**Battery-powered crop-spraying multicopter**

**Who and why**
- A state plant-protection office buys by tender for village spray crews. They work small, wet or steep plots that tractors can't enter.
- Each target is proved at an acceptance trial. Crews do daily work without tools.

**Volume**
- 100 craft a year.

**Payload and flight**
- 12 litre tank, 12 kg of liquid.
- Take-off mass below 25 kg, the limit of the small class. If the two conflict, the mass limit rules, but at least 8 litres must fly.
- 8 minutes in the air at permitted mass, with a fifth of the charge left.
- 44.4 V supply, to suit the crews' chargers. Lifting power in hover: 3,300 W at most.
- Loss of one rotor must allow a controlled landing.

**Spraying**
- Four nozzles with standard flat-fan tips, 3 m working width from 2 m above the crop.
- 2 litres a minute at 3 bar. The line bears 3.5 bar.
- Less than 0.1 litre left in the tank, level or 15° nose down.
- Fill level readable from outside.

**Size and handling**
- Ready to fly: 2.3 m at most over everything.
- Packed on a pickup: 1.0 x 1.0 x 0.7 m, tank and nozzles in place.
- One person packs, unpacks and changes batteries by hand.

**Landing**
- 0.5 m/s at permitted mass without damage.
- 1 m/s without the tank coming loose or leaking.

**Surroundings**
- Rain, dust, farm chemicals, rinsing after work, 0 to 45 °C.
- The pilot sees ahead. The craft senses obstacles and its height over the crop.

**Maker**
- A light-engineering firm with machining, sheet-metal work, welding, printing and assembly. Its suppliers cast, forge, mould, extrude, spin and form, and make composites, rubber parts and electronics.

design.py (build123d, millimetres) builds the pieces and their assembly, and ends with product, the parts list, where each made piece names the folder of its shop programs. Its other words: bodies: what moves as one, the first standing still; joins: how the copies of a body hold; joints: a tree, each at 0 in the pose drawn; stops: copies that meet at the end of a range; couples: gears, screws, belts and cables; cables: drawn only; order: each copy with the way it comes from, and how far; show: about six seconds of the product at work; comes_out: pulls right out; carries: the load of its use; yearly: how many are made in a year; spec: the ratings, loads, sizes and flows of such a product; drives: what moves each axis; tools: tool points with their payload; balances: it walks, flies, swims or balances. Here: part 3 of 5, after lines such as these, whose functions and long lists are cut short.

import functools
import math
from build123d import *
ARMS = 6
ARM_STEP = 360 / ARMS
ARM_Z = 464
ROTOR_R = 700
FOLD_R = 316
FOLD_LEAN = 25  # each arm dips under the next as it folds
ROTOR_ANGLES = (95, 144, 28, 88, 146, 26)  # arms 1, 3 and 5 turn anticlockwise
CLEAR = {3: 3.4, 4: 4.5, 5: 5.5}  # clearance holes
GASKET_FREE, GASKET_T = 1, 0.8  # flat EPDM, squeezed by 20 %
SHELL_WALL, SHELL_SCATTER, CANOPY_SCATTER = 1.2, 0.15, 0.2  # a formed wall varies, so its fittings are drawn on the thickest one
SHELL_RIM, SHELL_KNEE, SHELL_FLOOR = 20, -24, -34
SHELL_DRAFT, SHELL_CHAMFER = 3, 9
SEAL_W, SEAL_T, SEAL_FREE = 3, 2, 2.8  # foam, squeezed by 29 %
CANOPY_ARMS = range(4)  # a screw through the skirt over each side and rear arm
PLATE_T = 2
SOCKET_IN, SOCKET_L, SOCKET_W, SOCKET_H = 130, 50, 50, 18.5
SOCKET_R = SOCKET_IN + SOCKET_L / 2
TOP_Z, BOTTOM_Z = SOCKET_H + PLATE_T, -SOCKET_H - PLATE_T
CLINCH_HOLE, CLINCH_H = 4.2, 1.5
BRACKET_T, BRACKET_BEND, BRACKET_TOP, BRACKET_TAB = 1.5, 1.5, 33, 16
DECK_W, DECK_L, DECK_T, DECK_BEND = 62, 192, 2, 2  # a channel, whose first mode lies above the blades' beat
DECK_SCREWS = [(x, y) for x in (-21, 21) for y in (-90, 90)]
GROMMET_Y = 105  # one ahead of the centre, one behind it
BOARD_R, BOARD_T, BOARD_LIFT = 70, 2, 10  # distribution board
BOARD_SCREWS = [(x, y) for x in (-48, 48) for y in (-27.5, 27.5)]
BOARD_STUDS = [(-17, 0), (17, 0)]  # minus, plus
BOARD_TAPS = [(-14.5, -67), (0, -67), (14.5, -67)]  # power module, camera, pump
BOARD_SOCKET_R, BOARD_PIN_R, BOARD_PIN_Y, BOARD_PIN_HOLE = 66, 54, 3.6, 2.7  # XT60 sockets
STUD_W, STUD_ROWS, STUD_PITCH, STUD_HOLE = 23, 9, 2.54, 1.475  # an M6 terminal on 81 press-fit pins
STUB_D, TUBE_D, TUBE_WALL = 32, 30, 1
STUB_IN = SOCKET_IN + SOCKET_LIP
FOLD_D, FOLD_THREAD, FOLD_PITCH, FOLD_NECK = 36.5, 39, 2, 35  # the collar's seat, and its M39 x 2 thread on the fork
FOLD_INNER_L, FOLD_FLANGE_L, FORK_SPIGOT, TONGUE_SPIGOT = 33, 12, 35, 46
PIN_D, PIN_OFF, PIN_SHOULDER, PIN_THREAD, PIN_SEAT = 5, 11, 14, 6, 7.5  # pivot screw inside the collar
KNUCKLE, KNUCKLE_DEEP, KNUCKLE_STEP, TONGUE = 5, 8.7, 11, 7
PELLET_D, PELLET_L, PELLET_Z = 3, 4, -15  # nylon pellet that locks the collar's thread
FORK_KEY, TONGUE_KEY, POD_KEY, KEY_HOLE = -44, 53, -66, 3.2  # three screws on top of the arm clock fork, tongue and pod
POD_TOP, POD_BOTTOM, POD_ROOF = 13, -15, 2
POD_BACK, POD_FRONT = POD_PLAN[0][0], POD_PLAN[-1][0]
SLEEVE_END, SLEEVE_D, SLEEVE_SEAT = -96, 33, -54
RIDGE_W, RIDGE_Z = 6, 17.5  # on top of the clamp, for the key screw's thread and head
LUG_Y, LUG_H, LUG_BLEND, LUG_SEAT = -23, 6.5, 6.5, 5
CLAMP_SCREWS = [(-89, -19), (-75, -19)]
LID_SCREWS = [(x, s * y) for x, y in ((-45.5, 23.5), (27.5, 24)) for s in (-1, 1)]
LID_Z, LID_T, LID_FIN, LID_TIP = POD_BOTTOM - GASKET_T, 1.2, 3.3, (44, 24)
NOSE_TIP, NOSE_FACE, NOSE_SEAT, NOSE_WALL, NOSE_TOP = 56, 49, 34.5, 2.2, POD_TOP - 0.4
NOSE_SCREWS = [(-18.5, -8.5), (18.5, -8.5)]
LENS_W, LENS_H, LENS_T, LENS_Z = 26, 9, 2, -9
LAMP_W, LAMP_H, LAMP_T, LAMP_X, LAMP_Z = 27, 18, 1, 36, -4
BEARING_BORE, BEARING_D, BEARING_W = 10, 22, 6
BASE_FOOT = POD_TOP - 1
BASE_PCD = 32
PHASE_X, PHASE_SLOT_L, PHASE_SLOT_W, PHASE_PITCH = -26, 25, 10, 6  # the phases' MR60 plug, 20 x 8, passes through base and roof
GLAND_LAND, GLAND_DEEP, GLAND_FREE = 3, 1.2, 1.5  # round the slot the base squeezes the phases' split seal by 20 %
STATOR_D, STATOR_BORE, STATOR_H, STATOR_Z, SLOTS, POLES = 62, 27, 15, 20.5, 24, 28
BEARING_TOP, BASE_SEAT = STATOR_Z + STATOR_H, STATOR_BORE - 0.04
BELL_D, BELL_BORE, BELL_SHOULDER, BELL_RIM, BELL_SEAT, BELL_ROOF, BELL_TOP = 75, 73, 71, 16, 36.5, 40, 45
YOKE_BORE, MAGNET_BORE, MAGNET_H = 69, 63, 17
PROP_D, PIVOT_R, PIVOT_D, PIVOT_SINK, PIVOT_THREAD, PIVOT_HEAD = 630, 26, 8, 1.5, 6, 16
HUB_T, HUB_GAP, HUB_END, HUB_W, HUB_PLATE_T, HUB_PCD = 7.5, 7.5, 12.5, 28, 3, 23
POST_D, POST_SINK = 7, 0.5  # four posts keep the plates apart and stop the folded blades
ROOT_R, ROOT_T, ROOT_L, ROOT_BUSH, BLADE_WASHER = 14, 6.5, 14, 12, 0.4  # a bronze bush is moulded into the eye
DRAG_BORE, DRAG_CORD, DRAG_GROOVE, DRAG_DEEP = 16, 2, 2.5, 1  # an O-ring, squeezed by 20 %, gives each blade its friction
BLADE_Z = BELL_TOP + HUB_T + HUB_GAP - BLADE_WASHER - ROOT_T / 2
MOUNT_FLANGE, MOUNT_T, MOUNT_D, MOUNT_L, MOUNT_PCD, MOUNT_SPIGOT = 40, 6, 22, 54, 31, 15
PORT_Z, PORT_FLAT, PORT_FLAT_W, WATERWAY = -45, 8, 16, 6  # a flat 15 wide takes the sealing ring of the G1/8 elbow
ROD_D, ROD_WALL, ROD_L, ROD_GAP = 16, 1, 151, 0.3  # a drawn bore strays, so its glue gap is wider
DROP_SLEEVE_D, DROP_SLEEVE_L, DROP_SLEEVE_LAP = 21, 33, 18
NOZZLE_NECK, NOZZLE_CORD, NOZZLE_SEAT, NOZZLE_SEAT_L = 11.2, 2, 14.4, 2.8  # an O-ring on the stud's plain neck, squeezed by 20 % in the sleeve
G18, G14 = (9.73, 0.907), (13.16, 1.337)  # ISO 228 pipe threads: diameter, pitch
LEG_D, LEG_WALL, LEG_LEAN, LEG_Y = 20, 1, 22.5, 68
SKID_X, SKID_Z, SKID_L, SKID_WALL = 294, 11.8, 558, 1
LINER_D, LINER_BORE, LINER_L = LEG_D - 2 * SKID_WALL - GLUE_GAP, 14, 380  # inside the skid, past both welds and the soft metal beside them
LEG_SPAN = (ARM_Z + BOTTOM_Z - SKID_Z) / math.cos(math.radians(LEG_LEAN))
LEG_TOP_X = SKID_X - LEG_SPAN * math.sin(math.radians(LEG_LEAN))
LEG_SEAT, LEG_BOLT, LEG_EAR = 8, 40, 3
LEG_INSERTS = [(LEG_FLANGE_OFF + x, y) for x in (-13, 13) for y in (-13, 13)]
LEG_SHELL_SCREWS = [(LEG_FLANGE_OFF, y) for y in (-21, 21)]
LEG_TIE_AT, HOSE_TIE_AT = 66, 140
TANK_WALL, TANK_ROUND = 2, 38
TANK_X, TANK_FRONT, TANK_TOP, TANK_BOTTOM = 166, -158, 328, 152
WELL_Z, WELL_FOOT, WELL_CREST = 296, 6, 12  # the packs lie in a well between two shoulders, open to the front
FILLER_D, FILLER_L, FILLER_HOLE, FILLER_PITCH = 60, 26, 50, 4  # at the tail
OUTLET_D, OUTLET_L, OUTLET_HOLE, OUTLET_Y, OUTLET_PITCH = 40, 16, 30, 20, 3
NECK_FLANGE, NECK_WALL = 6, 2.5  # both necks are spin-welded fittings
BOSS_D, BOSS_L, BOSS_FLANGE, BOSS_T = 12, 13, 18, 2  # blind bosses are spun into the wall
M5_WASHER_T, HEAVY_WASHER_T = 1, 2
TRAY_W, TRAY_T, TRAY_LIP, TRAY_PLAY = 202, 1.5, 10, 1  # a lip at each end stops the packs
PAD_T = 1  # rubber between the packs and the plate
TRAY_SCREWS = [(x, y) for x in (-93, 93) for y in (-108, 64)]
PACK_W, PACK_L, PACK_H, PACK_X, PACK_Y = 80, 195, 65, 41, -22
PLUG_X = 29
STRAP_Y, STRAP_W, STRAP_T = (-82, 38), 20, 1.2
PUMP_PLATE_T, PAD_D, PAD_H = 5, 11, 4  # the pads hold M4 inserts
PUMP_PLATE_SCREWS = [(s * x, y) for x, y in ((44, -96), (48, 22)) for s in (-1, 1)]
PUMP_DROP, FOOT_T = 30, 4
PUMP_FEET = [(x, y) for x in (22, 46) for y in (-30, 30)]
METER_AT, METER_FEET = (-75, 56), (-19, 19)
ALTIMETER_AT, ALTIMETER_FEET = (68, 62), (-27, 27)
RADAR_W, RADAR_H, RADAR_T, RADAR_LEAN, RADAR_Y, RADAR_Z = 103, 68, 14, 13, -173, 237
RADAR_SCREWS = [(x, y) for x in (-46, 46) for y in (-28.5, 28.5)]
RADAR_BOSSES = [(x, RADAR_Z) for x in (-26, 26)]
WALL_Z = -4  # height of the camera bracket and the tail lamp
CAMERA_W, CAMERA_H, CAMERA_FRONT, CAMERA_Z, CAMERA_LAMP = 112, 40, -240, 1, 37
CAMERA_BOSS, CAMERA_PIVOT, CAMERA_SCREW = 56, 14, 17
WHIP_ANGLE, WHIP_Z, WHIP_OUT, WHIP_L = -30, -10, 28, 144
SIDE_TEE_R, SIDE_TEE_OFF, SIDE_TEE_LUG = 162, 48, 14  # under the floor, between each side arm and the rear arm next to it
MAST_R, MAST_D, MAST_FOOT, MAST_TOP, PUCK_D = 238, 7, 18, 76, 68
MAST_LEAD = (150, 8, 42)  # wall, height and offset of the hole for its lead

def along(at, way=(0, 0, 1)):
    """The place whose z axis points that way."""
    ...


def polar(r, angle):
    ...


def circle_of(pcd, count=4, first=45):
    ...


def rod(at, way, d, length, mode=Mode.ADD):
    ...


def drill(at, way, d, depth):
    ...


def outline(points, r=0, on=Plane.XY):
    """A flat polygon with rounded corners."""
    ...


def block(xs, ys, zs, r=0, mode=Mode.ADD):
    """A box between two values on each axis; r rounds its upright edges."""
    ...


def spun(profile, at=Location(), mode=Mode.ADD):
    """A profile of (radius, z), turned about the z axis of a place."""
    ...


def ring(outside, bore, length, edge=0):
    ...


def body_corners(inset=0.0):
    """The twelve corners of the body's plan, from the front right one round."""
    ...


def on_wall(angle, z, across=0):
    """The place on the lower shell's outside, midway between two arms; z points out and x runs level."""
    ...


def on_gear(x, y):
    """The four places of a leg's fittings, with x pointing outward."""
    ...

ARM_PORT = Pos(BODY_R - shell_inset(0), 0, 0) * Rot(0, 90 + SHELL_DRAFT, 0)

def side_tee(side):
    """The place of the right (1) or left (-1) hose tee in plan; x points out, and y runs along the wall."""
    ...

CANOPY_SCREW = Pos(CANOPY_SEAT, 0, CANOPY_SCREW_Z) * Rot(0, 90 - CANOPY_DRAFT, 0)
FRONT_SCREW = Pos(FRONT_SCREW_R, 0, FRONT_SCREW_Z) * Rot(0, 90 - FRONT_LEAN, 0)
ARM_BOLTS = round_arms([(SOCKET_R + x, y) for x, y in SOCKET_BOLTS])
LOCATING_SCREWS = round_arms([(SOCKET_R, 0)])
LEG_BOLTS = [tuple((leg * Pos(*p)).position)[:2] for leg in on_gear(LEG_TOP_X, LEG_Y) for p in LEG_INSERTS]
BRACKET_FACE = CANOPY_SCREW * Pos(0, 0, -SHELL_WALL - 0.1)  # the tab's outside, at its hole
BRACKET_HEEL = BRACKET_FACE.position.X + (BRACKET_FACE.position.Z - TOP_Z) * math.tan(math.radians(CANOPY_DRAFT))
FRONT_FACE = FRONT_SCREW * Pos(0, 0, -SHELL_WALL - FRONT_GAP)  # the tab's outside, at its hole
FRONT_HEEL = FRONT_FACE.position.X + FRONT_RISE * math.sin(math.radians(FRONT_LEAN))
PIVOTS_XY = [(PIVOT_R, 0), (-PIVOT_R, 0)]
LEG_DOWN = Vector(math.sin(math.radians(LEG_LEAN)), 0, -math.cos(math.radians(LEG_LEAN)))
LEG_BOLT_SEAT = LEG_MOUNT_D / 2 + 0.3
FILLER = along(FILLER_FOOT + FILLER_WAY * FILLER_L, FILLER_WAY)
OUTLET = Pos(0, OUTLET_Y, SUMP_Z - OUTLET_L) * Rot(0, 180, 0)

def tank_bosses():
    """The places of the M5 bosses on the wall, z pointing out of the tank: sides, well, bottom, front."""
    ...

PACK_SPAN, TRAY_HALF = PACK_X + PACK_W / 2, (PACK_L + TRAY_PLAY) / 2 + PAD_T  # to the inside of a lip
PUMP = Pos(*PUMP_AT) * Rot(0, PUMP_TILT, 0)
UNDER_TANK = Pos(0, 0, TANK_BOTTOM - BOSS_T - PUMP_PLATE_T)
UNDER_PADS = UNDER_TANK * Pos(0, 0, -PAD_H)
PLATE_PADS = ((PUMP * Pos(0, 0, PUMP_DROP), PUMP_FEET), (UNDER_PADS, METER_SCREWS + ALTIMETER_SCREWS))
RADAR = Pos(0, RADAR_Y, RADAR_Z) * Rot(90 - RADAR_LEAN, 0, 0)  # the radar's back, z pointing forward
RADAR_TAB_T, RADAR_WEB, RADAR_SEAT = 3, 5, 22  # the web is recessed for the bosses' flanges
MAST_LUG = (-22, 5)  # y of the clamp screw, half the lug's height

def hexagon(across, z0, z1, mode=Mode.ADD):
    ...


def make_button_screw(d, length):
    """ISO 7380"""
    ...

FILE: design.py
def make_skid_cap():
    """Stretched over the tube, whose end lies on z = 0."""
    with BuildPart() as part:
        rod((0, 0, -20), (0, 0, 1), 2 * SKID_Z, 23)
        fillet(part.faces().sort_by(Axis.Z)[-1].edges(), 1.4)
        drill((0, 0, 0), (0, 0, -1), LEG_D - 0.6, 20)
    return part.part


def make_rim_seal():
    """Foam strip on the lower shell's rim, drawn free."""
    with BuildPart() as part:
        for inset, mode in ((-0.3, Mode.ADD), (SEAL_W - 0.3, Mode.SUBTRACT)):
            extrude(outline(body_corners(inset), 12 - inset), SEAL_FREE, dir=(0, 0, 1), mode=mode)
    return part.part


HOSE_D = 8


def make_cable_tie(tube):
    """Round a tube, whose axis is x, and the hose or the cables under it."""
    drop = (tube + HOSE_D) / 2 + 0.2
    with BuildPart() as part:
        for grow, mode in ((1, Mode.ADD), (0, Mode.SUBTRACT)):
            big, small = tube / 2 + grow, HOSE_D / 2 + 0.2 + grow
            lean = math.degrees(math.asin((big - small) / drop))
            (y0, z0), (y1, z1) = polar(big, -lean), polar(small, -lean)
            with BuildSketch(Plane.YZ):
                with BuildLine():
                    ThreePointArc((y0, z0), (0, big), (-y0, z0))
                    Line((-y0, z0), (-y1, z1 - drop))
                    ThreePointArc((-y1, z1 - drop), (0, -small - drop), (y1, z1 - drop))
                    Line((y1, z1 - drop), (y0, z0))
                make_face()
            extrude(amount=1.8, both=True, mode=mode)
        block((-2.8, 2.8), (-2.6, 2.6), (-drop - 9, -drop - 4.6), 0.8)
    return part.part


# ---------------------------------------------------------------- bought units: motor and electrics, inside

WINDING = 3  # end turns above and below the laminations


def make_stator_core():
    with BuildPart() as part:
        with BuildSketch():
            Circle(STATOR_D / 2)
            Circle(STATOR_D / 2 - 1.5, mode=Mode.SUBTRACT)
            with PolarLocations(STATOR_D / 2, SLOTS, 180 / SLOTS):
                Rectangle(5, 1.8, mode=Mode.SUBTRACT)
            with PolarLocations(24.5, SLOTS):
                Rectangle(11, 2.4)
            Circle(19.5)
            Circle(STATOR_BORE / 2, mode=Mode.SUBTRACT)
        extrude(amount=STATOR_H)
    return part.part


def make_stator_winding():
    with BuildPart() as coil:
        with BuildSketch(Plane.YZ.offset(20.3)):
            with Locations((0, STATOR_H / 2)):
                SlotOverall(STATOR_H + 2 * WINDING, 5, rotation=90)
                Rectangle(2.4, STATOR_H, mode=Mode.SUBTRACT)
        extrude(amount=8.5)
    with BuildPart() as part:
        add([Rot(0, 0, 360 * k / SLOTS) * coil.part for k in range(SLOTS)])
        add(Pos(0, 0, -WINDING + 0.6) * ring(45, 42, 1.5))  # the phases' links
    return part.part


def make_magnet_ring():
    """Steel yoke with its magnets; z = 0 lies against the bell's shoulder."""
    with BuildPart() as part:
        with BuildSketch():
            Circle((BELL_BORE - 0.06) / 2)
            Circle(MAGNET_BORE / 2, mode=Mode.SUBTRACT)
            with PolarLocations((YOKE_BORE + MAGNET_BORE) / 4 - 0.5, POLES):
                Rectangle((YOKE_BORE - MAGNET_BORE) / 2 + 1, 1.2, mode=Mode.SUBTRACT)
        extrude(amount=-MAGNET_H)
    return part.part


ESC_X, ESC_W, ESC_H = (-36, 16), 40, 12
MR60, PHASE_PLUG_AT = (26, 20, 8), (3, -5)  # the phases' keyed plug, its mouth toward +y
LAMP_SOCKET = (-26, -15)


def make_speed_controller():
    """Potted board on a metal back, with sockets for signal and lamp."""
    with BuildPart() as part:
        block(ESC_X, (-ESC_W / 2, ESC_W / 2), (0, ESC_H), 4)
        block((ESC_X[0], ESC_X[0] + 5), (-5, 5), (ESC_H, ESC_H + 7), 0.5)
        x, y = LAMP_SOCKET
        block((x - 4, x + 4), (y - 3, y + 3), (ESC_H, ESC_H + 7), 0.5)
    return part.part


def cased(w, l, h, ports=()):
    """A small electronics case with sockets (side, y, width) in its left and right walls."""
    with BuildPart() as part:
        block((-w / 2, w / 2), (-l / 2, l / 2), (0, h), 4)
        chamfer(part.faces().sort_by(Axis.Z)[-1].edges(), 1.2)
        for side, y, wide in ports:
            block(sorted((side * (w / 2 - 1), side * (w / 2 + 3))), (y - wide / 2, y + wide / 2), (3, 9))
    return part.part


FC_W, FC_L, MODULE_W, MODULE_L, MODULE_H, MODULE_Y = 48, 72, 54, 38, 14, 64


def make_flight_controller():
    return cased(FC_W, FC_L, 16, [(s, y, 18) for s in (-1, 1) for y in (-21, 0, 21)])


def make_power_module():
    return cased(MODULE_W, MODULE_L, MODULE_H, [(-1, 0, 14), (1, 0, 14)])


def make_receiver():
    with BuildPart() as part:
        add(cased(MODULE_W, MODULE_L, MODULE_H, [(-1, 0, 20), (1, 0, 20)]))
        for y in range(-12, 13, 4):
            block((-18, 18), (y - 0.8, y + 0.8), (MODULE_H, MODULE_H + 3))
    return part.part


def make_bus_hub():
    return cased(56, 32, 12, [(-1, 0, 20), (1, 0, 20)])


def make_power_plug(length, w, h):
    """A mated pair of keyed plugs, lying along x."""
    with BuildPart() as part:
        section = [(-w / 2, 0), (w / 2 - h / 3, 0), (w / 2, h / 3), (w / 2, 2 * h / 3), (w / 2 - h / 3, h), (-w / 2, h)]
        extrude(outline(section, on=Plane.YZ), length / 2, both=True)
        block((-0.3, 0.3), (-w, w), (h - 0.6, h), mode=Mode.SUBTRACT)
    return part.part


QS10, XT60, XT30 = (70, 30, 14), (28, 15.5, 8.2), (20, 10.2, 5.2)
TERMINAL_H, LUG_T, LUG_BARREL, WASHER_T = 9, 2, 9, 1.6


def make_board_terminal():
    # the pins are square and their corners bite into the plated holes; they are drawn round
    with BuildPart() as part:
        block((-STUD_W / 2, STUD_W / 2), (-STUD_W / 2, STUD_W / 2), (0, TERMINAL_H), 1)
        drill((0, 0, TERMINAL_H), (0, 0, -1), 6, TERMINAL_H - 1)
        with BuildSketch():
            with GridLocations(STUD_PITCH, STUD_PITCH, STUD_ROWS, STUD_ROWS):
                Circle((STUD_HOLE + 0.04) / 2)
        extrude(amount=-3.5)
    return part.part


def make_cable_lug():
    with BuildPart() as part:
        add(ring(12, 6.4, LUG_T))
        block((-4.5, 4.5), (4, 10), (0, LUG_T))
        rod((0, 9, LUG_BARREL / 2), (0, 1, 0), LUG_BARREL, 13)
    return part.part


def make_battery():
    with BuildPart() as part:
        Box(PACK_W, PACK_L, PACK_H, align=(Align.CENTER, Align.CENTER, Align.MIN))
        fillet(part.edges(), 4)
        with BuildSketch(Plane.XZ.offset(PACK_L / 2)):
            with Locations((0, PACK_H / 2)):
                RectangleRounded(PACK_W - 20, PACK_H - 20, 10)
        extrude(amount=-1, mode=Mode.SUBTRACT)
    return part.part


def make_battery_strap():
    """Hook-and-loop band round both packs and their plate."""
    with BuildPart() as part:
        for grow, mode in ((STRAP_T, Mode.ADD), (0, Mode.SUBTRACT)):
            with BuildSketch(Plane.XZ) as band:
                with Locations((0, (PACK_H - TRAY_T - PAD_T) / 2)):
                    Rectangle(2 * (PACK_SPAN + grow), PACK_H + TRAY_T + PAD_T + 2 * grow)
                fillet(band.vertices().group_by(Axis.Y)[-1], 4 + grow)
            extrude(amount=STRAP_W / 2, both=True, mode=mode)
        block((48, 74), (-12, 12), (PACK_H + STRAP_T, PACK_H + STRAP_T + 3), 2)  # buckle
    return part.part


CAMERA_BACK = 9  # from the tilt axis to the back of the case
CAMERA_PIVOT_AT = (on_wall(-90, WALL_Z) * Pos(0, 0, SHELL_SCATTER + CAMERA_PIVOT)).position
CAMERA_DEPTH, CAMERA_UP = CAMERA_PIVOT_AT.Y - CAMERA_FRONT, CAMERA_Z - CAMERA_PIVOT_AT.Z


def make_camera():
    """It looks along z and tilts about x."""
    with BuildPart() as part:
        with BuildSketch(Plane.XY.offset(CAMERA_BACK)):
            with Locations((0, CAMERA_UP)):
                RectangleRounded(CAMERA_W, CAMERA_H, 16)
        extrude(amount=CAMERA_DEPTH - CAMERA_BACK)
        fillet(part.faces().filter_by(Plane.XY).edges(), 4)
        block((-CAMERA_BOSS / 2, CAMERA_BOSS / 2), (-7, 9), (-6, CAMERA_BACK))
        for x in (-CAMERA_LAMP, 0, CAMERA_LAMP):
            drill((x, CAMERA_UP, CAMERA_DEPTH), (0, 0, -1), 18, 4)
            add(Pos(x, CAMERA_UP, CAMERA_DEPTH - 0.8) * ring(24, 22, 0.8), mode=Mode.SUBTRACT)  # bezel
        for side in (-1, 1):  # the case's screws
            add(along((side * 30, CAMERA_UP + CAMERA_H / 2 - 0.5, CAMERA_DEPTH - 16), (0, 1, 0)) * make_button_screw(3, 4))
        for side in (-1, 1):
            drill((side * CAMERA_BOSS / 2, 0, 0), (-side, 0, 0), 3, 8)
    return part.part


def make_camera_glass(dome):
    with BuildPart() as part:
        spun([(0, 0), (9, 0), (9, 3), (6, 3 + dome), (0, 3 + dome)])
    return part.part


def make_antenna_jack():
    """SMA bulkhead jack, 1/4-36; z = 0 is the wall's outside."""
    with BuildPart() as part:
        rod((0, 0, -SHELL_WALL - 8), (0, 0, 1), 6.35, SHELL_WALL + 18)
        hexagon(8, -SHELL_WALL - 2.5, -SHELL_WALL)
    return part.part


def make_antenna_nut():
    with BuildPart() as part:
        hexagon(8, 0, 2)
        drill((0, 0, 0), (0, 0, 1), 6.35, 2)
    return part.part


def make_whip_antenna():
    """Knuckled; it screws on along z and stands up along y."""
    with BuildPart() as part:
        rod((0, 0, 3), (0, 0, 1), 10, WHIP_OUT - 3)
        spun([(0, -6), (4, -6), (6, -4), (6, 28), (5.2, 32), (4.5, WHIP_L - 3), (2.5, WHIP_L), (0, WHIP_L)], Pos(0, 0, WHIP_OUT) * Rot(-90 - SHELL_DRAFT, 0, 0))
        drill((0, 0, 3), (0, 0, 1), 6.35, 7.5)
    return part.part


def make_satellite_antenna():
    """The mast's top lies on z = 0."""
    r = PUCK_D / 2
    with BuildPart() as part:
        spun([(MAST_D / 2 + 0.05, -7), (6.5, -7), (8, -3), (r - 12, -2), (r, 6), (r, 9), (r - 8, 13), (r - 20, 15), (0, 15), (0, 0), (MAST_D / 2 + 0.05, 0)])
    return part.part


def make_tail_lamp():
    with BuildPart() as part:
        spun([(0, -12), (6, -12), (6, 0), (10, 0), (10, 3), (7, 6), (0, 7)])
    return part.part


def make_lamp_nut():
    with BuildPart() as part:
        hexagon(15, 0, 3)
        drill((0, 0, 0), (0, 0, 1), 12, 3)
    return part.part


RADAR_EAR = 6


def make_radar():
    """A raised window on a flange, with ribs between them."""
    w, h = RADAR_W / 2, RADAR_H / 2
    with BuildPart() as part:
        block((-w, w), (-h, h), (0, RADAR_T - 5), 4)
        block((11 - w, w - 11), (6 - h, h - 6), (0, RADAR_T), 3)
        chamfer(part.faces().sort_by(Axis.Z)[-1].edges(), 1.2)
        for x in (-27, -9, 9, 27):
            block((x - 1.5, x + 1.5), (0.5 - h, h - 0.5), (0, RADAR_T - 2.5))
        for y in (-14, 0, 14):
            block((0.5 - w, w - 0.5), (y - 1.5, y + 1.5), (0, RADAR_T - 2.5))
        for x, y in RADAR_SCREWS:
            drill((x, y, 0), (0, 0, 1), 3.2, RADAR_T)
            drill((x, y, RADAR_EAR), (0, 0, 1), 7, RADAR_T)
    return part.part


def feet(points):
    """Lugs of a unit that hangs under the pump plate's pads, z = 0."""
    for x, y in points:
        rod((x, y, 0), (0, 0, -1), PAD_D, FOOT_T)
    for x, y in points:
        drill((x, y, 0), (0, 0, -1), CLEAR[4], FOOT_T)


def make_height_radar():
    with BuildPart() as part:
        block((-27, 27), (-22, 22), (-17, 0), 6)
        block((-5.5, 5.5), ALTIMETER_FEET, (-FOOT_T, 0))
        feet([(0, y) for y in ALTIMETER_FEET])
    return part.part


# ---------------------------------------------------------------- bought units: the liquid's way

SUCTION_D, PUMP_PORT, PUMP_MOUTH = 12, (-20, 12), 39  # x and z of both ports, and y of their mouths
PUMP_MOTOR_D, PUMP_END = 50, 65
PUMP_PROFILE = (  # radius and x: cover, head, joint, crank case, motor can and its end shield
    (0, -43), (15, -43), (20, -40), (22, -34), (26, -34), (28, -32), (28, -7), (26.5, -7), (26.5, -5), (28, -5), (28, 6), (PUMP_MOTOR_D / 2, 13),
    (PUMP_MOTOR_D / 2, 56), (24, 56), (24, 57), (PUMP_MOTOR_D / 2, 57), (PUMP_MOTOR_D / 2, PUMP_END - 2), (23, PUMP_END), (8, PUMP_END), (7, PUMP_END + 2), (0, PUMP_END + 2),
)
PUMP_BOLT_PCD, PUMP_SHAFT, PUMP_MAGNET = 52, 8, (18, 54)


def make_pump_body():
    """Head, crank case and motor can about the x axis; the feet stand PUMP_DROP above it."""
    (port_x, port_z), (first, last), shaft, axis = PUMP_PORT, PUMP_MAGNET, PUMP_SHAFT / 2 + 0.03, Rot(0, 90, 0)
    with BuildPart() as part:
        spun(PUMP_PROFILE, axis)
        for y, z in circle_of(PUMP_BOLT_PCD, 3, 90):  # the head's bolts, in their bosses
            rod((-31, y, z), (1, 0, 0), 8, 34)
            rod((-35, y, z), (1, 0, 0), 5.5, 4)
        for x, y in PUMP_FEET:
            block((x - PAD_D / 2, x + PAD_D / 2), sorted((0, y)), (PUMP_DROP - FOOT_T, PUMP_DROP))
            block((x - PAD_D / 2, x + PAD_D / 2), sorted((0, y / 2)), (10, PUMP_DROP))
            rod((x, y, PUMP_DROP), (0, 0, -1), PAD_D, FOOT_T)
            drill((x, y, PUMP_DROP), (0, 0, -1), CLEAR[4], FOOT_T)
        for side in (1, -1):  # push-in ports, in and out
            rod((port_x, 0, port_z), (0, side, 0), 18, PUMP_MOUTH)
            drill((port_x, side * PUMP_MOUTH, port_z), (0, -side, 0), SUCTION_D, 15)
            drill((port_x, side * PUMP_MOUTH, port_z), (0, -side, 0), 7.5, 27)
            drill((port_x, side * 16, port_z), (-1, 0, 0), 6, port_x + 26)
        drill((-24, 0, 0), (-1, 0, 0), 47, 4)  # the diaphragm's chamber
        spun([(0, -22), (13, -22), (13, 2), (shaft, 2), (shaft, first), (15, first), (15, last), (shaft, last), (shaft, PUMP_END + 2), (0, PUMP_END + 2)], axis, Mode.SUBTRACT)
    return part.part


def make_pump_rotor():
    """Shaft, magnet and the eccentric that works the diaphragm."""
    first, last = PUMP_MAGNET
    with BuildPart() as part:
        rod((-16, 0, 0), (1, 0, 0), PUMP_SHAFT, PUMP_END + 17.5)
        rod((first + 0.2, 0, 0), (1, 0, 0), 29, last - first - 0.4)
        rod((-18, 0, 2), (1, 0, 0), 19, 8)
    return part.part


def push_in_end(at, way, length, hose=HOSE_D):
    """The cartridge and release collar of a push-in port."""
    place = along(at, way)
    r = hose / 2
    spun([(0, length - 14), (r + 2, length - 14), (r + 3.2, length - 12), (r + 3.2, length - 3), (r + 1.2, length - 3), (r + 1.2, length - 1.5), (r + 3, length - 1.5), (r + 3, length), (0, length)], place)
    add(place * Pos(0, 0, length - 12) * Solid.make_cylinder(r, 12), mode=Mode.SUBTRACT)


VALVE_Y, VALVE_PORT, VALVE_D, KNOB_D, VALVE_TOP = -10, -14, 16, 17, 29
TEE_Z, TEE_RUN, TEE_BODY, TEE_TURN = -26, 26, 18, 24


def make_bleed_valve():
    """An angle valve: its stem plugs into the pump's outlet, whose mouth is the origin, and its port points down; the knurled knob lets the air out."""
    r, knob = VALVE_D / 2, KNOB_D / 2
    with BuildPart() as part:
        rod((0, 14, 0), (0, -1, 0), SUCTION_D, 14 - VALVE_Y)
        spun([(0, VALVE_PORT), (r, VALVE_PORT), (r, 9), (5, 12), (5, 16), (knob, 16), (knob, VALVE_TOP - 2), (knob - 2, VALVE_TOP), (0, VALVE_TOP)], Pos(0, VALVE_Y, 0))
        for x, y in circle_of(KNOB_D + 1, 10, 0):
            drill((x, y + VALVE_Y, 16), (0, 0, 1), 2.5, VALVE_TOP)
        drill((0, VALVE_Y, VALVE_PORT), (0, 0, 1), SUCTION_D, 10)
        drill((0, VALVE_Y, VALVE_PORT), (0, 0, 1), 9, 5 - VALVE_PORT)
        drill((0, 14, 0), (0, -1, 0), 8, 14 - VALVE_Y)
    return part.part


def make_main_tee():
    """12 mm stem along y, 8 mm ports along x."""
    r = TEE_BODY / 2
    with BuildPart() as part:
        rod((-TEE_RUN + 13, 0, 0), (1, 0, 0), 15, 2 * TEE_RUN - 26)
        spun([(0, -r - 1), (r - 3, -r - 1), (r, 2 - r), (r, r), (r - 2, r + 2), (SUCTION_D / 2, r + 2), (SUCTION_D / 2, 21), (0, 21)], Rot(-90, 0, 0))
        for side in (-1, 1):
            push_in_end((0, 0, 0), (side, 0, 0), TEE_RUN)
        drill((-TEE_RUN, 0, 0), (1, 0, 0), 6, 2 * TEE_RUN)
        drill((0, 0, 0), (0, 1, 0), 5.5, 21)
    return part.part


SIDE_TEE_RUN, SIDE_TEE_DROP = 23, 7.3


def make_side_tee():
    """The run lies along y and the branch points down; its lug lies on z = 0."""
    middle = (0, 0, -SIDE_TEE_DROP)
    with BuildPart() as part:
        rod((0, -10, -SIDE_TEE_DROP), (0, 1, 0), 11, 20)
        rod(middle, (0, 0, -1), 10, 10)
        block((-SIDE_TEE_LUG - 4.5, 0), (-5, 5), (-3, 0), 2)
        for way in ((0, -1, 0), (0, 1, 0), (0, 0, -1)):
            push_in_end(middle, way, SIDE_TEE_RUN)
        drill((0, -SIDE_TEE_RUN, -SIDE_TEE_DROP), (0, 1, 0), 6, 2 * SIDE_TEE_RUN)
        drill(middle, (0, 0, -1), 5.5, SIDE_TEE_RUN)
        drill((-SIDE_TEE_LUG, 0, 0), (0, 0, -1), CLEAR[3], 3)
    return part.part


METER_RUN, METER_DROP = 32, 28


def make_flow_meter():
    middle = (0, 0, -METER_DROP)
    with BuildPart() as part:
        block((-13, 13), (-18, 18), (-METER_DROP - 13, 0), 5)
        block(METER_FEET, (-5.5, 5.5), (-FOOT_T, 0))
        feet([(x, 0) for x in METER_FEET])
        for side in (-1, 1):
            push_in_end(middle, (0, side, 0), METER_RUN, SUCTION_D)
        drill((0, -METER_RUN, -METER_DROP), (0, 1, 0), 9, 2 * METER_RUN)
    return part.part


CAP_GASKET = 1.7  # of 2 mm


def make_tank_neck(d, length, hole):
    """Its pilot stands in the tank's hole and its flange is spun onto the wall; the mouth lies on z = 0."""
    r, pilot, bore = d / 2, hole / 2 - 0.1, hole / 2 - NECK_WALL
    with BuildPart() as part:
        spun([(bore, 0), (r - 0.8, 0), (r, -0.8), (r, 3 - length), (r + NECK_FLANGE, 2 - length), (r + NECK_FLANGE, -length), (pilot, -length), (pilot, -length - TANK_WALL), (bore, -length - TANK_WALL)])
    return part.part


def screw_cap(neck, deep):
    """A ribbed cap; the neck's mouth lies on z = 0, under the gasket."""
    with BuildPart() as part:
        rod((0, 0, -deep), (0, 0, 1), neck + 6, deep + CAP_GASKET + 3)
        chamfer(part.faces().sort_by(Axis.Z)[-1].edges(), 1.5)
        for x, y in circle_of(neck + 6, 12, 15):
            rod((x, y, -deep), (0, 0, 1), 3, deep + 2)
        drill((0, 0, -deep), (0, 0, 1), neck, deep + CAP_GASKET)
    return part.part


def make_filler_cap():
    with BuildPart() as part:
        add(screw_cap(FILLER_D, 14))
        rod((0, 0, CAP_GASKET + 3), (0, 0, 1), 14, 4)
        drill((0, 0, CAP_GASKET), (0, 0, 1), 2, 7)  # vent
    return part.part


OUTLET_PORT, OUTLET_FLANGE, OUTLET_STEM = 18, 2, 20


def make_outlet_cap():
    """A union nut: it presses the elbow's flange onto the gasket, whichever way the elbow points."""
    with BuildPart() as part:
        add(Pos(0, 0, OUTLET_FLANGE) * screw_cap(OUTLET_D, 11 + OUTLET_FLANGE))
        drill((0, 0, 0), (0, 0, 1), OUTLET_STEM + 0.6, OUTLET_PORT)
    return part.part


def make_outlet_elbow():
    """Swivelling push-in elbow, with a mesh filter that stands in the neck, level with the sump's floor."""
    top, r, flange = -OUTLET_L, OUTLET_D / 2 - 1.8, CAP_GASKET + OUTLET_FLANGE
    with BuildPart() as part:
        spun([(0, top), (9.5, top), (10.5, CAP_GASKET), (r, CAP_GASKET), (r, flange), (OUTLET_STEM / 2, flange), (OUTLET_STEM / 2, OUTLET_PORT + 8), (0, OUTLET_PORT + 8)])
        rod((0, 0, OUTLET_PORT), (0, 1, 0), 16, 19)
        push_in_end((0, 0, OUTLET_PORT), (0, 1, 0), METER_RUN, SUCTION_D)
        drill((0, 0, top), (0, 0, 1), 15, OUTLET_PORT + 6 - top)
        drill((0, 0, OUTLET_PORT), (0, 1, 0), 9, METER_RUN)
        for z in (-11, -4):  # the mesh is left out of its windows
            drill((-15, 0, z), (1, 0, 0), 5, 30)
    return part.part


ELBOW_KNEE, ELBOW_RUN, ELBOW_WAY = 11, 28, Vector(1, 0, 1).normalized()


def make_hose_elbow():
    """45 degree swivel elbow; its G1/8 thread points to -z, and a captive ring seals under its hexagon."""
    with BuildPart() as part:
        rod((0, 0, -5), (0, 0, 1), G18[0], 5 + ELBOW_KNEE)
        hexagon(13, 0, 4)
        with Locations((0, 0, ELBOW_KNEE)):
            Sphere(5.8)
        rod((0, 0, ELBOW_KNEE), ELBOW_WAY, 10, ELBOW_RUN - 13)
        push_in_end((0, 0, ELBOW_KNEE), ELBOW_WAY, ELBOW_RUN)
        drill((0, 0, -5), (0, 0, 1), 5.6, 5 + ELBOW_KNEE + 1.5)
        drill((0, 0, ELBOW_KNEE), ELBOW_WAY, 5, ELBOW_RUN)
    return part.part


NOZZLE_L, NOZZLE_WASHER_T, NOZZLE_NUT_H = 48, 1, 6
NOZZLE_STUD = (12, 3.6, -2, -9)  # z from the sleeve's end: tip, both ends of the plain neck, shoulder; it seals over a whole turn

BAYONET_Z, BAYONET_R, BAYONET_W, TIP_FLANGE = (3, 6), 11, 5, (7.5, -1.5)  # the spigot's two lugs turn in a groove of the cap, which holds the tip by its flange


def make_nozzle_body():
    """Adjustable G1/4 stud on top, anti-drip valve toward -x, bayonet spigot below."""
    (tip, high, low, shoulder), crest, neck = NOZZLE_STUD, G14[0] / 2, NOZZLE_NECK / 2
    with BuildPart() as part:
        spun([(0, tip), (crest - 0.8, tip), (crest, tip - 0.8), (crest, high), (neck, high), (neck, low), (crest, low), (crest, shoulder), (10, shoulder),
              (10, -NOZZLE_L + 10), (9, -NOZZLE_L + 10), (9, -NOZZLE_L), (0, -NOZZLE_L)])
        spun([(0, 0), (9.5, 0), (9.5, 14), (12.5, 14), (12.5, 25), (10.5, 28), (0, 28)], along((0, 0, -21), (-1, 0, 0)))
        for y, z in circle_of(25, 10, 0):  # ribs of the valve's cap
            rod((-15, y, z - 21), (-1, 0, 0), 2, 9.5)
        block((0.4 - BAYONET_R, BAYONET_R - 0.4), (-BAYONET_W / 2, BAYONET_W / 2), [z - NOZZLE_L for z in BAYONET_Z])
        drill((0, 0, tip), (0, 0, -1), WATERWAY, NOZZLE_L + tip)
    return part.part


def make_nozzle_nut():
    """It locks the body where the fan lies across the flight path."""
    with BuildPart() as part:
        hexagon(22, 0, NOZZLE_NUT_H)
        drill((0, 0, 0), (0, 0, 1), G14[0], NOZZLE_NUT_H)
    return part.part


def make_nozzle_ring():
    with BuildPart() as part:
        Torus((NOZZLE_NECK - 0.2 + NOZZLE_CORD) / 2, NOZZLE_CORD / 2)
    return part.part


def make_nozzle_cap():
    """Quarter-turn cap, whose two wings lie along the fan; the spigot's end lies on z = 0."""
    (low, high), (flange, seat), slot = BAYONET_Z, TIP_FLANGE, BAYONET_W / 2 + 0.2
    with BuildPart() as part:
        spun([(9, 9), (13, 9), (13.5, 8), (13.5, -3), (10, -12), (5, -12), (5, seat), (flange, seat), (flange, 0), (9, 0), (9, low), (BAYONET_R, low), (BAYONET_R, high), (9, high)])
        block((-slot, slot), (0.4 - BAYONET_R, BAYONET_R - 0.4), (high, 9), mode=Mode.SUBTRACT)
        for side in (-1, 1):
            block(sorted((side * 11, side * 17)), (-1.5, 1.5), (-5, 7), 1)
        for x, y in circle_of(27, 6, 30):  # grip ribs
            rod((x, y, -3), (0, 0, 1), 2.4, 10)
    return part.part


def make_nozzle_tip():
    flange, seat = TIP_FLANGE
    with BuildPart() as part:
        spun([(3, 0), (flange, 0), (flange, seat), (5, seat), (5, -13), (3, -15.5), (0.6, -15.5), (0.6, -12), (3, -9)])
        block((-5, 5), (-0.5, 0.5), (-15.5, -14), mode=Mode.SUBTRACT)
    return part.part


# ---------------------------------------------------------------- places, joins and order of assembly

PLACES, BODIES, JOINS = {}, {"frame": []}, []
UP, DOWN, FLIP, OUTWARD = (0, 0, 1), (0, 0, -1), Rot(180, 0, 0), Rot(0, 90, 0)
CENTRE = Pos(0, 0, ARM_Z)
ROOTS = [CENTRE * Rot(0, 0, ARM_STEP * k) for k in range(ARMS)]
FOLDS = [root * Pos(FOLD_R, 0, 0) * Rot(180 + FOLD_LEAN, 0, 0) * OUTWARD for root in ROOTS]
PODS = [root * Pos(ROTOR_R, 0, 0) for root in ROOTS]
ROTORS = [pod * Rot(0, 0, ROTOR_ANGLES[k] - ARM_STEP * k) for k, pod in enumerate(PODS)]
PIVOTS = [[rotor * Rot(0, 0, a) * Pos(PIVOT_R, 0, BLADE_Z) for a in (0, 180)] for rotor in ROTORS]
LEGS = [CENTRE * Pos(0, 0, BOTTOM_Z) * leg for leg in on_gear(LEG_TOP_X, LEG_Y)]
ON_LEG = Rot(0, -LEG_LEAN, 0)  # z runs up the leg
DECK = CENTRE * Pos(0, 0, TOP_Z + DECK_T)
BOARD = CENTRE * Pos(0, 0, -SOCKET_H + BOARD_LIFT + BOARD_T)
LUGS = [BOARD * Pos(*stud, TERMINAL_H) for stud in BOARD_STUDS]
HUB_AT = CENTRE * Pos(0, 122, TOP_Z)
VALVE = PUMP * Pos(PUMP_PORT[0], -PUMP_MOUTH, PUMP_PORT[1])
MAIN_TEE = VALVE * Pos(0, VALVE_Y, TEE_Z) * Rot(0, 0, TEE_TURN) * Rot(90, 0, 0)
PUMP_TIE = PUMP * Pos(34, 0, 0) * Rot(-76, 0, 0)  # it keeps the right hose behind the first arm's folded nozzle
ON_TRAY = Pos(0, 0, WELL_Z + BOSS_T + TRAY_T)
ON_PADS = ON_TRAY * Pos(0, 0, PAD_T)
PLUGS = [ON_PADS * Pos(s * PLUG_X, PACK_Y - 8, PACK_H) * Rot(0, 0, 90) for s in (-1, 1)]
CAMERA = CENTRE * Pos(CAMERA_PIVOT_AT) * Rot(90, 0, 0)
SIDE_TEES = {side: CENTRE * side_tee(side) * Pos(0, 0, SHELL_FLOOR - SHELL_SCATTER) for side in (1, -1)}
DROPS = [pod * Pos(0, 0, LID_Z - LID_T - LID_FIN) for pod in PODS]
ELBOW = Pos(-PORT_FLAT, 0, PORT_Z) * Rot(0, -90, 0)
NOSE, WHIP, TAIL = (CENTRE * on_wall(angle, z) for angle, z in ((-90, WALL_Z), (WHIP_ANGLE, WHIP_Z), (90, WALL_Z)))
MAST = ROOTS[3] * Pos(MAST_R, 0, 0)
TIED_LEGS = ((2, LEG_TIE_AT, 50), (1, LEG_TIE_AT, 50), (2, HOSE_TIE_AT, 20))  # leg, way down it and turn: radar lead, rear leads, left hose

LEG_TIES = [LEGS[i] * Pos(LEG_DOWN * down) * ON_LEG * Rot(0, 0, turn) for i, down, turn in TIED_LEGS]


def point(place, at=(0, 0, 0)):
    return [round(v, 3) for v in (place * Pos(*at)).position]


def heading(place, way=UP):
    return [round(v, 6) for v in Vector(way).normalized().transform(Plane(place).reverse_transform, is_direction=True)]


class Stage:
    """A group that is built on the bench, step by step; for put and each, way is in the piece's own coordinates."""

    def __init__(self, name, body="frame"):
        self.name, self.body, self.steps = name, body, []

    def copy(self, piece, place, body=None):
        PLACES.setdefault(piece, []).append(place)
        name = f"{piece}-{len(PLACES[piece])}"
        BODIES.setdefault(body or self.body, []).append(name)
        return name

    def step(self, names, way, travel):
        self.steps.append({"put": names, "from": way, "travel": travel} if self.steps else {"put": names})

    def put(self, piece, place, way=UP, travel=40, body=None, join=None):
        name = self.copy(piece, place, body)
        self.step([name], heading(place, way), travel)
        if join:
            JOINS.append([name, *join])
        return name

    def each(self, piece, place, points, then=Location(), way=UP, travel=30, body=None, join=None):
        """Copies at several points of one face, all from the same side."""
        names = [self.copy(piece, place * Pos(*p) * then, body) for p in points]
        self.step(names, heading(place * then, way), travel)
        JOINS.extend([name, *join] for name in names if join)
        return names

    def unit(self, parts, way, travel=40):
        """The parts of one bought unit: piece, place, body."""
        names = [self.copy(*part) for part in parts]
        self.step(names, way, travel)
        return names

    def tie(self, piece, place, body=None, around=()):
        name = self.copy(piece, place, body)
        self.steps.append({"put": [name], "in_place": "tied"})
        JOINS.extend([name, other, "tie"] for other in around)

    def take(self, group, way, travel):
        self.steps.append({"group": group.name, "steps": group.steps})
        self.steps.append({"put": ["@" + group.name], "from": list(way), "travel": travel})

    def lift_in(self, piece, place, path):
        name = self.copy(piece, place)
        self.steps.append({"put": [name], "path": path})
        return name


def build_pod(k):
    arm, rotor, pod, spin = f"arm {k + 1}", f"rotor {k + 1}", PODS[k], ROTORS[k]
    stator = Stage(f"stator {k + 1}", arm)
    base = stator.put("Motor base", pod)
    inner_rings = []
    for z in (BEARING_TOP - BEARING_W, BASE_FOOT):
        outer, inner = stator.unit([("Bearing outer ring", pod * Pos(0, 0, z)), ("Bearing inner ring", spin * Pos(0, 0, z), rotor)], DOWN)
        JOINS.append([outer, base, "press"])
        inner_rings.append(inner)
        if z != BASE_FOOT:
            stator.put("Bearing spacer", pod * Pos(0, 0, BASE_FOOT + BEARING_W), DOWN)
            stator.put("Inner spacer", spin * Pos(0, 0, BASE_FOOT + BEARING_W), DOWN, body=rotor)
    core, _ = stator.unit([(piece, pod * Pos(0, 0, STATOR_Z)) for piece in ("Stator core", "Stator winding")], UP)
    JOINS.append([core, base, "glue"])

    bell = Stage(f"bell {k + 1}", rotor)
    cup = bell.put("Motor bell", spin)
    bell.put("Magnet ring", spin * Pos(0, 0, BELL_SEAT), DOWN, join=(cup, "glue"))
    shaft = bell.put("Motor shaft", spin, travel=50, join=(cup, "press"))
    bell.put("Shaft spacer", spin * Pos(0, 0, BEARING_TOP), DOWN)
    JOINS.extend([inner, shaft, "press"] for inner in inner_rings)

    lid, squeeze = Stage(f"lid {k + 1}", arm), (GASKET_FREE - GASKET_T) / 2
    sink = lid.put("Pod lid", pod * Pos(0, 0, LID_Z))
    controller = lid.put("Speed controller", pod * Pos(0, 0, LID_Z), join=(sink, "glue"))
    lid.put("Phase plug", pod * Pos(*PHASE_PLUG_AT, LID_Z + ESC_H) * Rot(0, 0, 90), join=(controller, "glue"))  # its socket is potted with the controller
    lid.put("Lid gasket", pod * Pos(0, 0, LID_Z - squeeze), join=(sink, "glue"))  # self-adhesive, as is the nose's

    nose, front, facing = Stage(f"nose {k + 1}", arm), pod * Pos(GASKET_T, 0, 0), Rot(0, 90, 90)
    cover = nose.put("Pod nose", front)
    nose.put("Lamp lens", front * Pos(NOSE_FACE - LENS_T, 0, LENS_Z) * facing, travel=15, join=(cover, "glue"))
    nose.put("Lamp board", front * Pos(LAMP_X, 0, LAMP_Z) * facing, DOWN, 15, join=(cover, "glue"))
    nose.put("Nose gasket", pod * Pos(POD_FRONT - squeeze, 0, 0) * facing, DOWN, 15, join=(cover, "glue"))

    stage = Stage(f"pod {k + 1}", arm)
    housing = stage.put("Pod housing", pod)
    # The phases' plug has passed the base's slot with the stator. It now passes the roof's, and the seal's halves are laid round the leads behind it.
    for turn in (0, 180):
        stage.put("Phase sleeve", pod * Pos(PHASE_X, 0, POD_TOP - (GLAND_DEEP + GLAND_FREE) / 2) * Rot(0, 0, turn), travel=12)
    stage.take(stator, UP, 20)
    stage.each("Cap screw M3x8", pod * Pos(0, 0, POD_TOP - POD_ROOF), circle_of(BASE_PCD), FLIP, travel=40)
    stage.take(bell, UP, 50)
    stage.put("Washer M6", spin * Pos(0, 0, BASE_FOOT) * FLIP, body=rotor)
    stage.put("Button screw M6x10", spin * Pos(0, 0, BASE_FOOT - WASHER_T) * FLIP, body=rotor, join=(shaft, "glue"))  # threadlocker; no torque passes through this screw
    stage.take(nose, heading(pod, (1, 0, 0)), 30)
    stage.each("Cap screw M3x8", front, [(NOSE_SEAT, y, z) for y, z in NOSE_SCREWS], OUTWARD)
    stage.take(lid, DOWN, 40)  # phases and lamp are plugged in while it is 40 open
    stage.each("Button screw M3x8", pod * Pos(0, 0, LID_Z - LID_T), LID_SCREWS, FLIP)
    stage.put("Passage seal", pod * Pos(SLEEVE_SEAT, 0, 0) * facing, DOWN, 55, join=(housing, "press"))  # closed round the controller's leads, behind their plugs
    return stage, housing


def build_arm(k):
    arm, fold, root = f"arm {k + 1}", FOLDS[k], ROOTS[k]
    stage = Stage(f"whole arm {k + 1}")
    fork = stage.put("Fold fork", fold)
    stage.put("Locking pellet", fold * along((PELLET_L - FOLD_THREAD / 2, 0, PELLET_Z), (-1, 0, 0)), travel=10, join=(fork, "press"))
    knuckle = Stage(f"tongue {k + 1}", arm)
    tongue = knuckle.put("Fold tongue", fold)
    for side in (-1, 1):
        knuckle.put("Hinge bush", fold * along((side * TONGUE / 2, PIN_OFF, 0), (side, 0, 0)), travel=20, join=(tongue, "press"))
    stage.take(knuckle, heading(fold), 20)
    stage.put("Hinge pin", fold * along((-PIN_SEAT, PIN_OFF, 0), (-1, 0, 0)))  # 1.6 N m on it presses the lugs on the bushes with 2 kN, and the fold holds 3 N m
    stage.put("Lock collar", fold, travel=85, body=f"collar {k + 1}")
    tube = stage.put("Arm tube", root * Pos(FOLD_R + FOLD_FLANGE_L, 0, 0) * OUTWARD, travel=60, body=arm, join=(tongue, "glue"))
    stage.put("Button screw M3x4", root * Pos(FOLD_R + TONGUE_KEY, 0, TUBE_D / 2), body=arm)  # it also stops the open collar
    stub = stage.put("Arm stub", root * Pos(STUB_IN, 0, 0) * OUTWARD, DOWN, 50, join=(fork, "glue"))
    stage.put("Button screw M3x4", root * Pos(FOLD_R + FORK_KEY, 0, STUB_D / 2))
    if k == 3:
        stage.put("Mast clamp", MAST, (-1, 0, 0), 130, join=(stub, "clamp"))
        y, half = MAST_LUG
        stage.put("Cap screw M3x16", MAST * Pos(0, y, half))
        stage.put("Locknut M3", MAST * Pos(0, y, -half) * FLIP)
    pod, housing = build_pod(k)
    stage.take(pod, heading(root, (1, 0, 0)), 60)
    stage.put("Button screw M3x4", PODS[k] * Pos(POD_KEY, 0, RIDGE_Z), body=arm)  # its tip stands in the tube's hole and sets the rotor upright
    stage.each("Cap screw M3x12", PODS[k] * Pos(0, 0, LUG_SEAT), CLAMP_SCREWS, body=arm)
    JOINS.append([housing, tube, "clamp"])
    return stage


def build_propeller(k):
    stage, foot = Stage(f"propeller {k + 1}", f"rotor {k + 1}"), ROTORS[k] * Pos(0, 0, BELL_TOP)
    stage.put("Prop hub", foot)
    stage.each("Hub post", foot * Pos(0, 0, HUB_T - POST_SINK), circle_of(HUB_PCD))
    stage.each("Drag ring", foot * Pos(0, 0, HUB_T - DRAG_DEEP + DRAG_CORD / 2), PIVOTS_XY)
    stage.each("Blade washer", foot * Pos(0, 0, HUB_T), PIVOTS_XY)
    for pivot, side in zip(PIVOTS[k], "ab"):
        blade = Stage(f"blade {k + 1}{side}", f"blade {k + 1}{side}")
        bush = blade.put("Blade bush", pivot)
        blade.put("Blade CW" if k % 2 else "Blade CCW", pivot, join=(bush, "overmould"))
        stage.take(blade, UP, 40)
    stage.each("Blade washer", foot * Pos(0, 0, HUB_T + HUB_GAP - BLADE_WASHER), PIVOTS_XY)
    stage.put("Hub plate", foot * Pos(0, 0, HUB_T + HUB_GAP))
    stage.each("Blade screw", foot * Pos(0, 0, HUB_T + HUB_GAP + HUB_PLATE_T), PIVOTS_XY)
    return stage


def build_drop(k):
    stage, drop = Stage(f"drop {k + 1}", f"arm {k + 1}"), DROPS[k]
    foot = drop * Pos(0, 0, -MOUNT_L - ROD_L + DROP_SLEEVE_LAP - DROP_SLEEVE_L)
    mount = stage.put("Nozzle mount", drop)
    pipe = stage.put("Drop rod", drop * Pos(0, 0, -MOUNT_L - ROD_L), DOWN, join=(mount, "glue"))
    stage.put("Nozzle sleeve", foot, DOWN, join=(pipe, "glue"))
    return stage, foot


def build_tank():
    def screw_on(face, points):
        stage.each("Heavy washer M5", face, points)
        stage.each("Button screw M5x12", face * Pos(0, 0, HEAVY_WASHER_T), points)

    stage = Stage("tank")
    tank = stage.put("Tank", Location())
    for place in tank_bosses():
        boss, _ = stage.unit([("Tank boss", place), ("Tank insert", place * Pos(0, 0, BOSS_T))], heading(place), 25)
        JOINS.append([boss, tank, "weld"])
    for name, mouth in (("Filler", FILLER), ("Outlet", OUTLET)):
        stage.put(name + " neck", mouth, join=(tank, "weld"))
    filler = Stage("filler cap", "filler cap")
    cap = filler.put("Filler cap", FILLER)
    filler.put("Filler gasket", FILLER, DOWN, 45, join=(cap, "press"))  # kept by the cap's thread
    stage.take(filler, heading(FILLER), 50)
    stage.put("Outlet gasket", OUTLET)
    stage.unit([("Outlet elbow", OUTLET), ("Outlet cap", OUTLET)], DOWN)
    carrier = Stage("pump plate")
    plate = carrier.put("Pump plate", Location())
    for face, points in PLATE_PADS:
        carrier.each("Heat insert", face, points, FLIP, join=(plate, "press"))  # melted in
    stage.take(carrier, DOWN, 60)
    screw_on(UNDER_TANK * FLIP, [(x, -y) for x, y in PUMP_PLATE_SCREWS])
    pump, _ = stage.unit([("Pump body", PUMP), ("Pump rotor", PUMP, "pump shaft")], heading(PUMP, DOWN))
    stage.put("Flow meter", UNDER_PADS * Pos(*METER_AT), DOWN)
    stage.put("Height radar", UNDER_PADS * Pos(*ALTIMETER_AT), DOWN)
    for face, points in PLATE_PADS:
        stage.each("Cap screw M4x10", face * Pos(0, 0, -FOOT_T), points, FLIP, travel=60)
    # valve and tee are held by push-in collets, which a finger releases
    valve = stage.put("Bleed valve", VALVE, (0, -1, 0), join=(pump, "press"))
    stage.put("Main tee", MAIN_TEE, (0, -1, 0), join=(valve, "press"))
    stage.put("Radar bracket", Pos(0, TANK_FRONT, RADAR_Z), (0, -1, 0))
    screw_on(Pos(0, TANK_FRONT - RADAR_WEB, 0) * Rot(90, 0, 0), RADAR_BOSSES)
    stage.put("Obstacle radar", RADAR)
    stage.each("Radar screw", RADAR * Pos(0, 0, RADAR_EAR), RADAR_SCREWS)
    tray = stage.put("Battery plate", ON_TRAY * Pos(0, 0, -TRAY_T))
    screw_on(ON_TRAY, TRAY_SCREWS)
    stage.put("Battery pad", ON_TRAY * Pos(0, PACK_Y, 0), join=(tray, "glue"))
    return stage


def build_floor():
    """The bottom plate with its nuts and the distribution board."""
    board = Stage("board")
    pcb = board.put("Distribution board", BOARD * Pos(0, 0, -BOARD_T))
    # socket and plug are drawn as one piece, and only the socket is soldered in
    for k in range(ARMS):
        board.put("Motor plug", BOARD * Rot(0, 0, ARM_STEP * k) * Pos(BOARD_SOCKET_R, 0, 0), join=(pcb, "solder"))
    board.each("Auxiliary plug", BOARD, BOARD_TAPS, Rot(0, 0, -90), join=(pcb, "solder"))
    board.each("Board terminal", BOARD, BOARD_STUDS, join=(pcb, "press"))
    for lug in LUGS:
        board.put("Cable lug", lug)
        board.put("Washer M6", lug * Pos(0, 0, LUG_T))
        board.put("Button screw M6x10", lug * Pos(0, 0, LUG_T + WASHER_T))
    stage, under = Stage("floor"), CENTRE * Pos(0, 0, BOTTOM_Z)
    plate = stage.put("Bottom plate", under)
    stage.each("Clinch nut", under, ARM_BOLTS, FLIP, join=(plate, "press"))
    stage.each("Board spacer", under * Pos(0, 0, PLATE_T), BOARD_SCREWS)
    stage.each("Button screw M3x6", under, BOARD_SCREWS, FLIP)
    stage.take(board, UP, 30)
    stage.each("Button screw M3x6", BOARD, BOARD_SCREWS)
    return stage


def fit_shell(stage):
    shell = stage.put("Lower shell", CENTRE)
    for leg in LEGS:
        mount = Stage(f"leg mount {LEGS.index(leg) + 1}")
        socket = mount.put("Leg mount", leg)
        mount.each("Heat insert", leg, LEG_INSERTS, join=(socket, "press"))  # melted in
        stage.take(mount, heading(leg, -LEG_DOWN), 110)
        stage.each("Shell screw", leg * Pos(0, 0, SHELL_FLOOR - SHELL_SCATTER - BOTTOM_Z), LEG_SHELL_SCREWS, FLIP)
    for piece, end in (("Front grommet", -1), ("Rear grommet", 1)):
        stage.put(piece, CENTRE * Pos(0, end * GROMMET_Y, SHELL_FLOOR) * FLIP, join=(shell, "snap"))
    for tee in SIDE_TEES.values():
        stage.put("Side tee", tee, DOWN)
        stage.put("Cap screw M3x10", tee * Pos(-SIDE_TEE_LUG, 0, -3) * FLIP)
        stage.put("Locknut M3", tee * Pos(-SIDE_TEE_LUG, 0, SHELL_WALL + SHELL_SCATTER), travel=60)


def fit_gear(stage):
    for first, side in ((0, 1), (2, -1)):
        gear, skid_at = Stage(f"gear {first // 2 + 1}"), Pos(side * SKID_X, 0, SKID_Z)
        skid = gear.put("Skid", skid_at * along((0, -SKID_L / 2, 0), (0, 1, 0)))
        for leg in LEGS[first:first + 2]:
            gear.put("Leg", leg * Pos(LEG_DOWN * LEG_SPAN) * ON_LEG, join=(skid, "weld"))
        # Bonded in once the gear is welded and coated; a rod with a collar pushes it to the middle.
        gear.put("Skid liner", skid_at * along((0, -LINER_L / 2, 0), (0, 1, 0)), travel=(SKID_L + LINER_L) / 2 + 10, join=(skid, "glue"))
        stage.take(gear, heading(LEGS[first], LEG_DOWN), 70)
        for end in (-1, 1):
            stage.put("Skid cap", skid_at * along((0, end * SKID_L / 2, 0), (0, end, 0)), join=(skid, "press"))
    for leg in LEGS:
        bolt, out = leg * Pos(LEG_DOWN * LEG_BOLT), math.copysign(1, leg.position.X * leg.position.Y)
        stage.put("Cap screw M4x35", bolt * along((0, out * LEG_BOLT_SEAT, 0), (0, out, 0)), travel=45)
        stage.put("Locknut M4", bolt * along((0, -out * LEG_BOLT_SEAT, 0), (0, -out, 0)), travel=15)


def fit_walls(stage):
    """Camera, antenna and tail lamp, while their nuts can be reached."""
    bolts = [(-CAMERA_SCREW, 0), (CAMERA_SCREW, 0)]
    stage.put("Camera grommet", NOSE, travel=12, join=("Lower shell-1", "snap"))
    stage.put("Camera bracket", NOSE * Pos(0, 0, SHELL_SCATTER))
    stage.each("Button screw M3x8", NOSE * Pos(0, 0, SHELL_SCATTER + BRACKET_T), bolts)
    stage.each("Locknut M3", NOSE * Pos(0, 0, -SHELL_WALL), bolts, FLIP, travel=12)
    glass = [(piece, CAMERA * Pos(x, CAMERA_UP, CAMERA_DEPTH - 4)) for piece, x in (("Camera lamp", -CAMERA_LAMP), ("Camera lens", 0), ("Camera lamp", CAMERA_LAMP))]
    stage.unit([("Camera", CAMERA), *glass], (0, -1, 0))
    for side in (-1, 1):
        stage.put("Button screw M3x8", CAMERA * along((side * (CAMERA_BOSS / 2 + BRACKET_T), 0, 0), (side, 0, 0)))
    stage.put("Mast grommet", CENTRE * on_wall(*MAST_LEAD), travel=12, join=("Lower shell-1", "snap"))
    stage.put("Antenna jack", WHIP, DOWN, 14)
    stage.put("Antenna nut", WHIP)
    stage.put("Whip antenna", WHIP)
    stage.put("Tail lamp", TAIL * Pos(0, 0, SHELL_SCATTER))
    stage.put("Lamp nut", TAIL * Pos(0, 0, -SHELL_WALL) * FLIP, travel=14)


def fit_core(stage):
    stage.take(build_floor(), UP, 70)
    stage.each("Cap screw M4x8", CENTRE * Pos(0, 0, -SOCKET_H), LEG_BOLTS, travel=50)
    fit_walls(stage)
    seats = [root * Pos(SOCKET_R, 0, 0) for root in ROOTS]
    for seat in seats:
        stage.put("Arm socket", seat * FLIP, DOWN, 50)
    for seat in seats:
        stage.put("Arm socket", seat)
    top = CENTRE * Pos(0, 0, TOP_Z)
    roof = Stage("roof")
    plate = roof.put("Top plate", top * Pos(0, 0, -PLATE_T))
    roof.each("Clinch nut", top, LOCATING_SCREWS, join=(plate, "press"))
    roof.each("Clinch nut", top * Pos(0, 0, -PLATE_T), DECK_SCREWS, FLIP, join=(plate, "press"))
    stage.take(roof, UP, 40)
    for k, root in enumerate(ROOTS):
        bracket = Stage(f"bracket {k + 1}")
        piece, heel, face = ("Canopy bracket", BRACKET_HEEL, BRACKET_FACE) if k in CANOPY_ARMS else ("Front bracket", FRONT_HEEL, FRONT_FACE)
        tab = bracket.put(piece, root * Pos(heel, 0, TOP_Z))
        bracket.put("Clinch nut", root * face * Pos(0, 0, -BRACKET_T) * FLIP, travel=8, join=(tab, "press"))
        stage.take(bracket, UP, 30)
    stage.each("Cap screw M3x45", top, [(x, y, BRACKET_T * (math.hypot(x, y) > SOCKET_R)) for x, y in ARM_BOLTS], travel=55)
    for k, root in enumerate(ROOTS):  # a socket's four screws stay half a turn loose until its arm is in and keyed
        seal = stage.put("Root seal", root * ARM_PORT, travel=15, join=("Lower shell-1", "snap"))
        stage.take(build_arm(k), heading(root, (1, 0, 0)), 80)
        stage.put("Cap screw M3x8", root * Pos(SOCKET_R, 0, TOP_Z + CLINCH_H))  # its tip keys the stub
        JOINS.append([seal, f"Arm stub-{k + 1}", "press"])
    deck = stage.put("Deck", top)
    stage.each("Button screw M3x6", DECK, DECK_SCREWS)
    for piece, y in (("Flight controller", 0), ("Receiver", -MODULE_Y), ("Power module", MODULE_Y)):  # on double-sided foam tape, as is the hub
        stage.put(piece, DECK * Pos(0, y, 0), join=(deck, "glue"))
    stage.put("Bus hub", HUB_AT, join=("Top plate-1", "glue"))
    stage.put("Rim seal", CENTRE * Pos(0, 0, SHELL_RIM), join=("Lower shell-1", "glue"))
    stage.put("Canopy", CENTRE, travel=130)
    for k, root in enumerate(ROOTS):
        piece, seat = ("Button screw M3x6", CANOPY_SCREW) if k in CANOPY_ARMS else ("Black screw M3x6", FRONT_SCREW)
        stage.put(piece, root * seat * Pos(0, 0, CANOPY_SCATTER), travel=12)
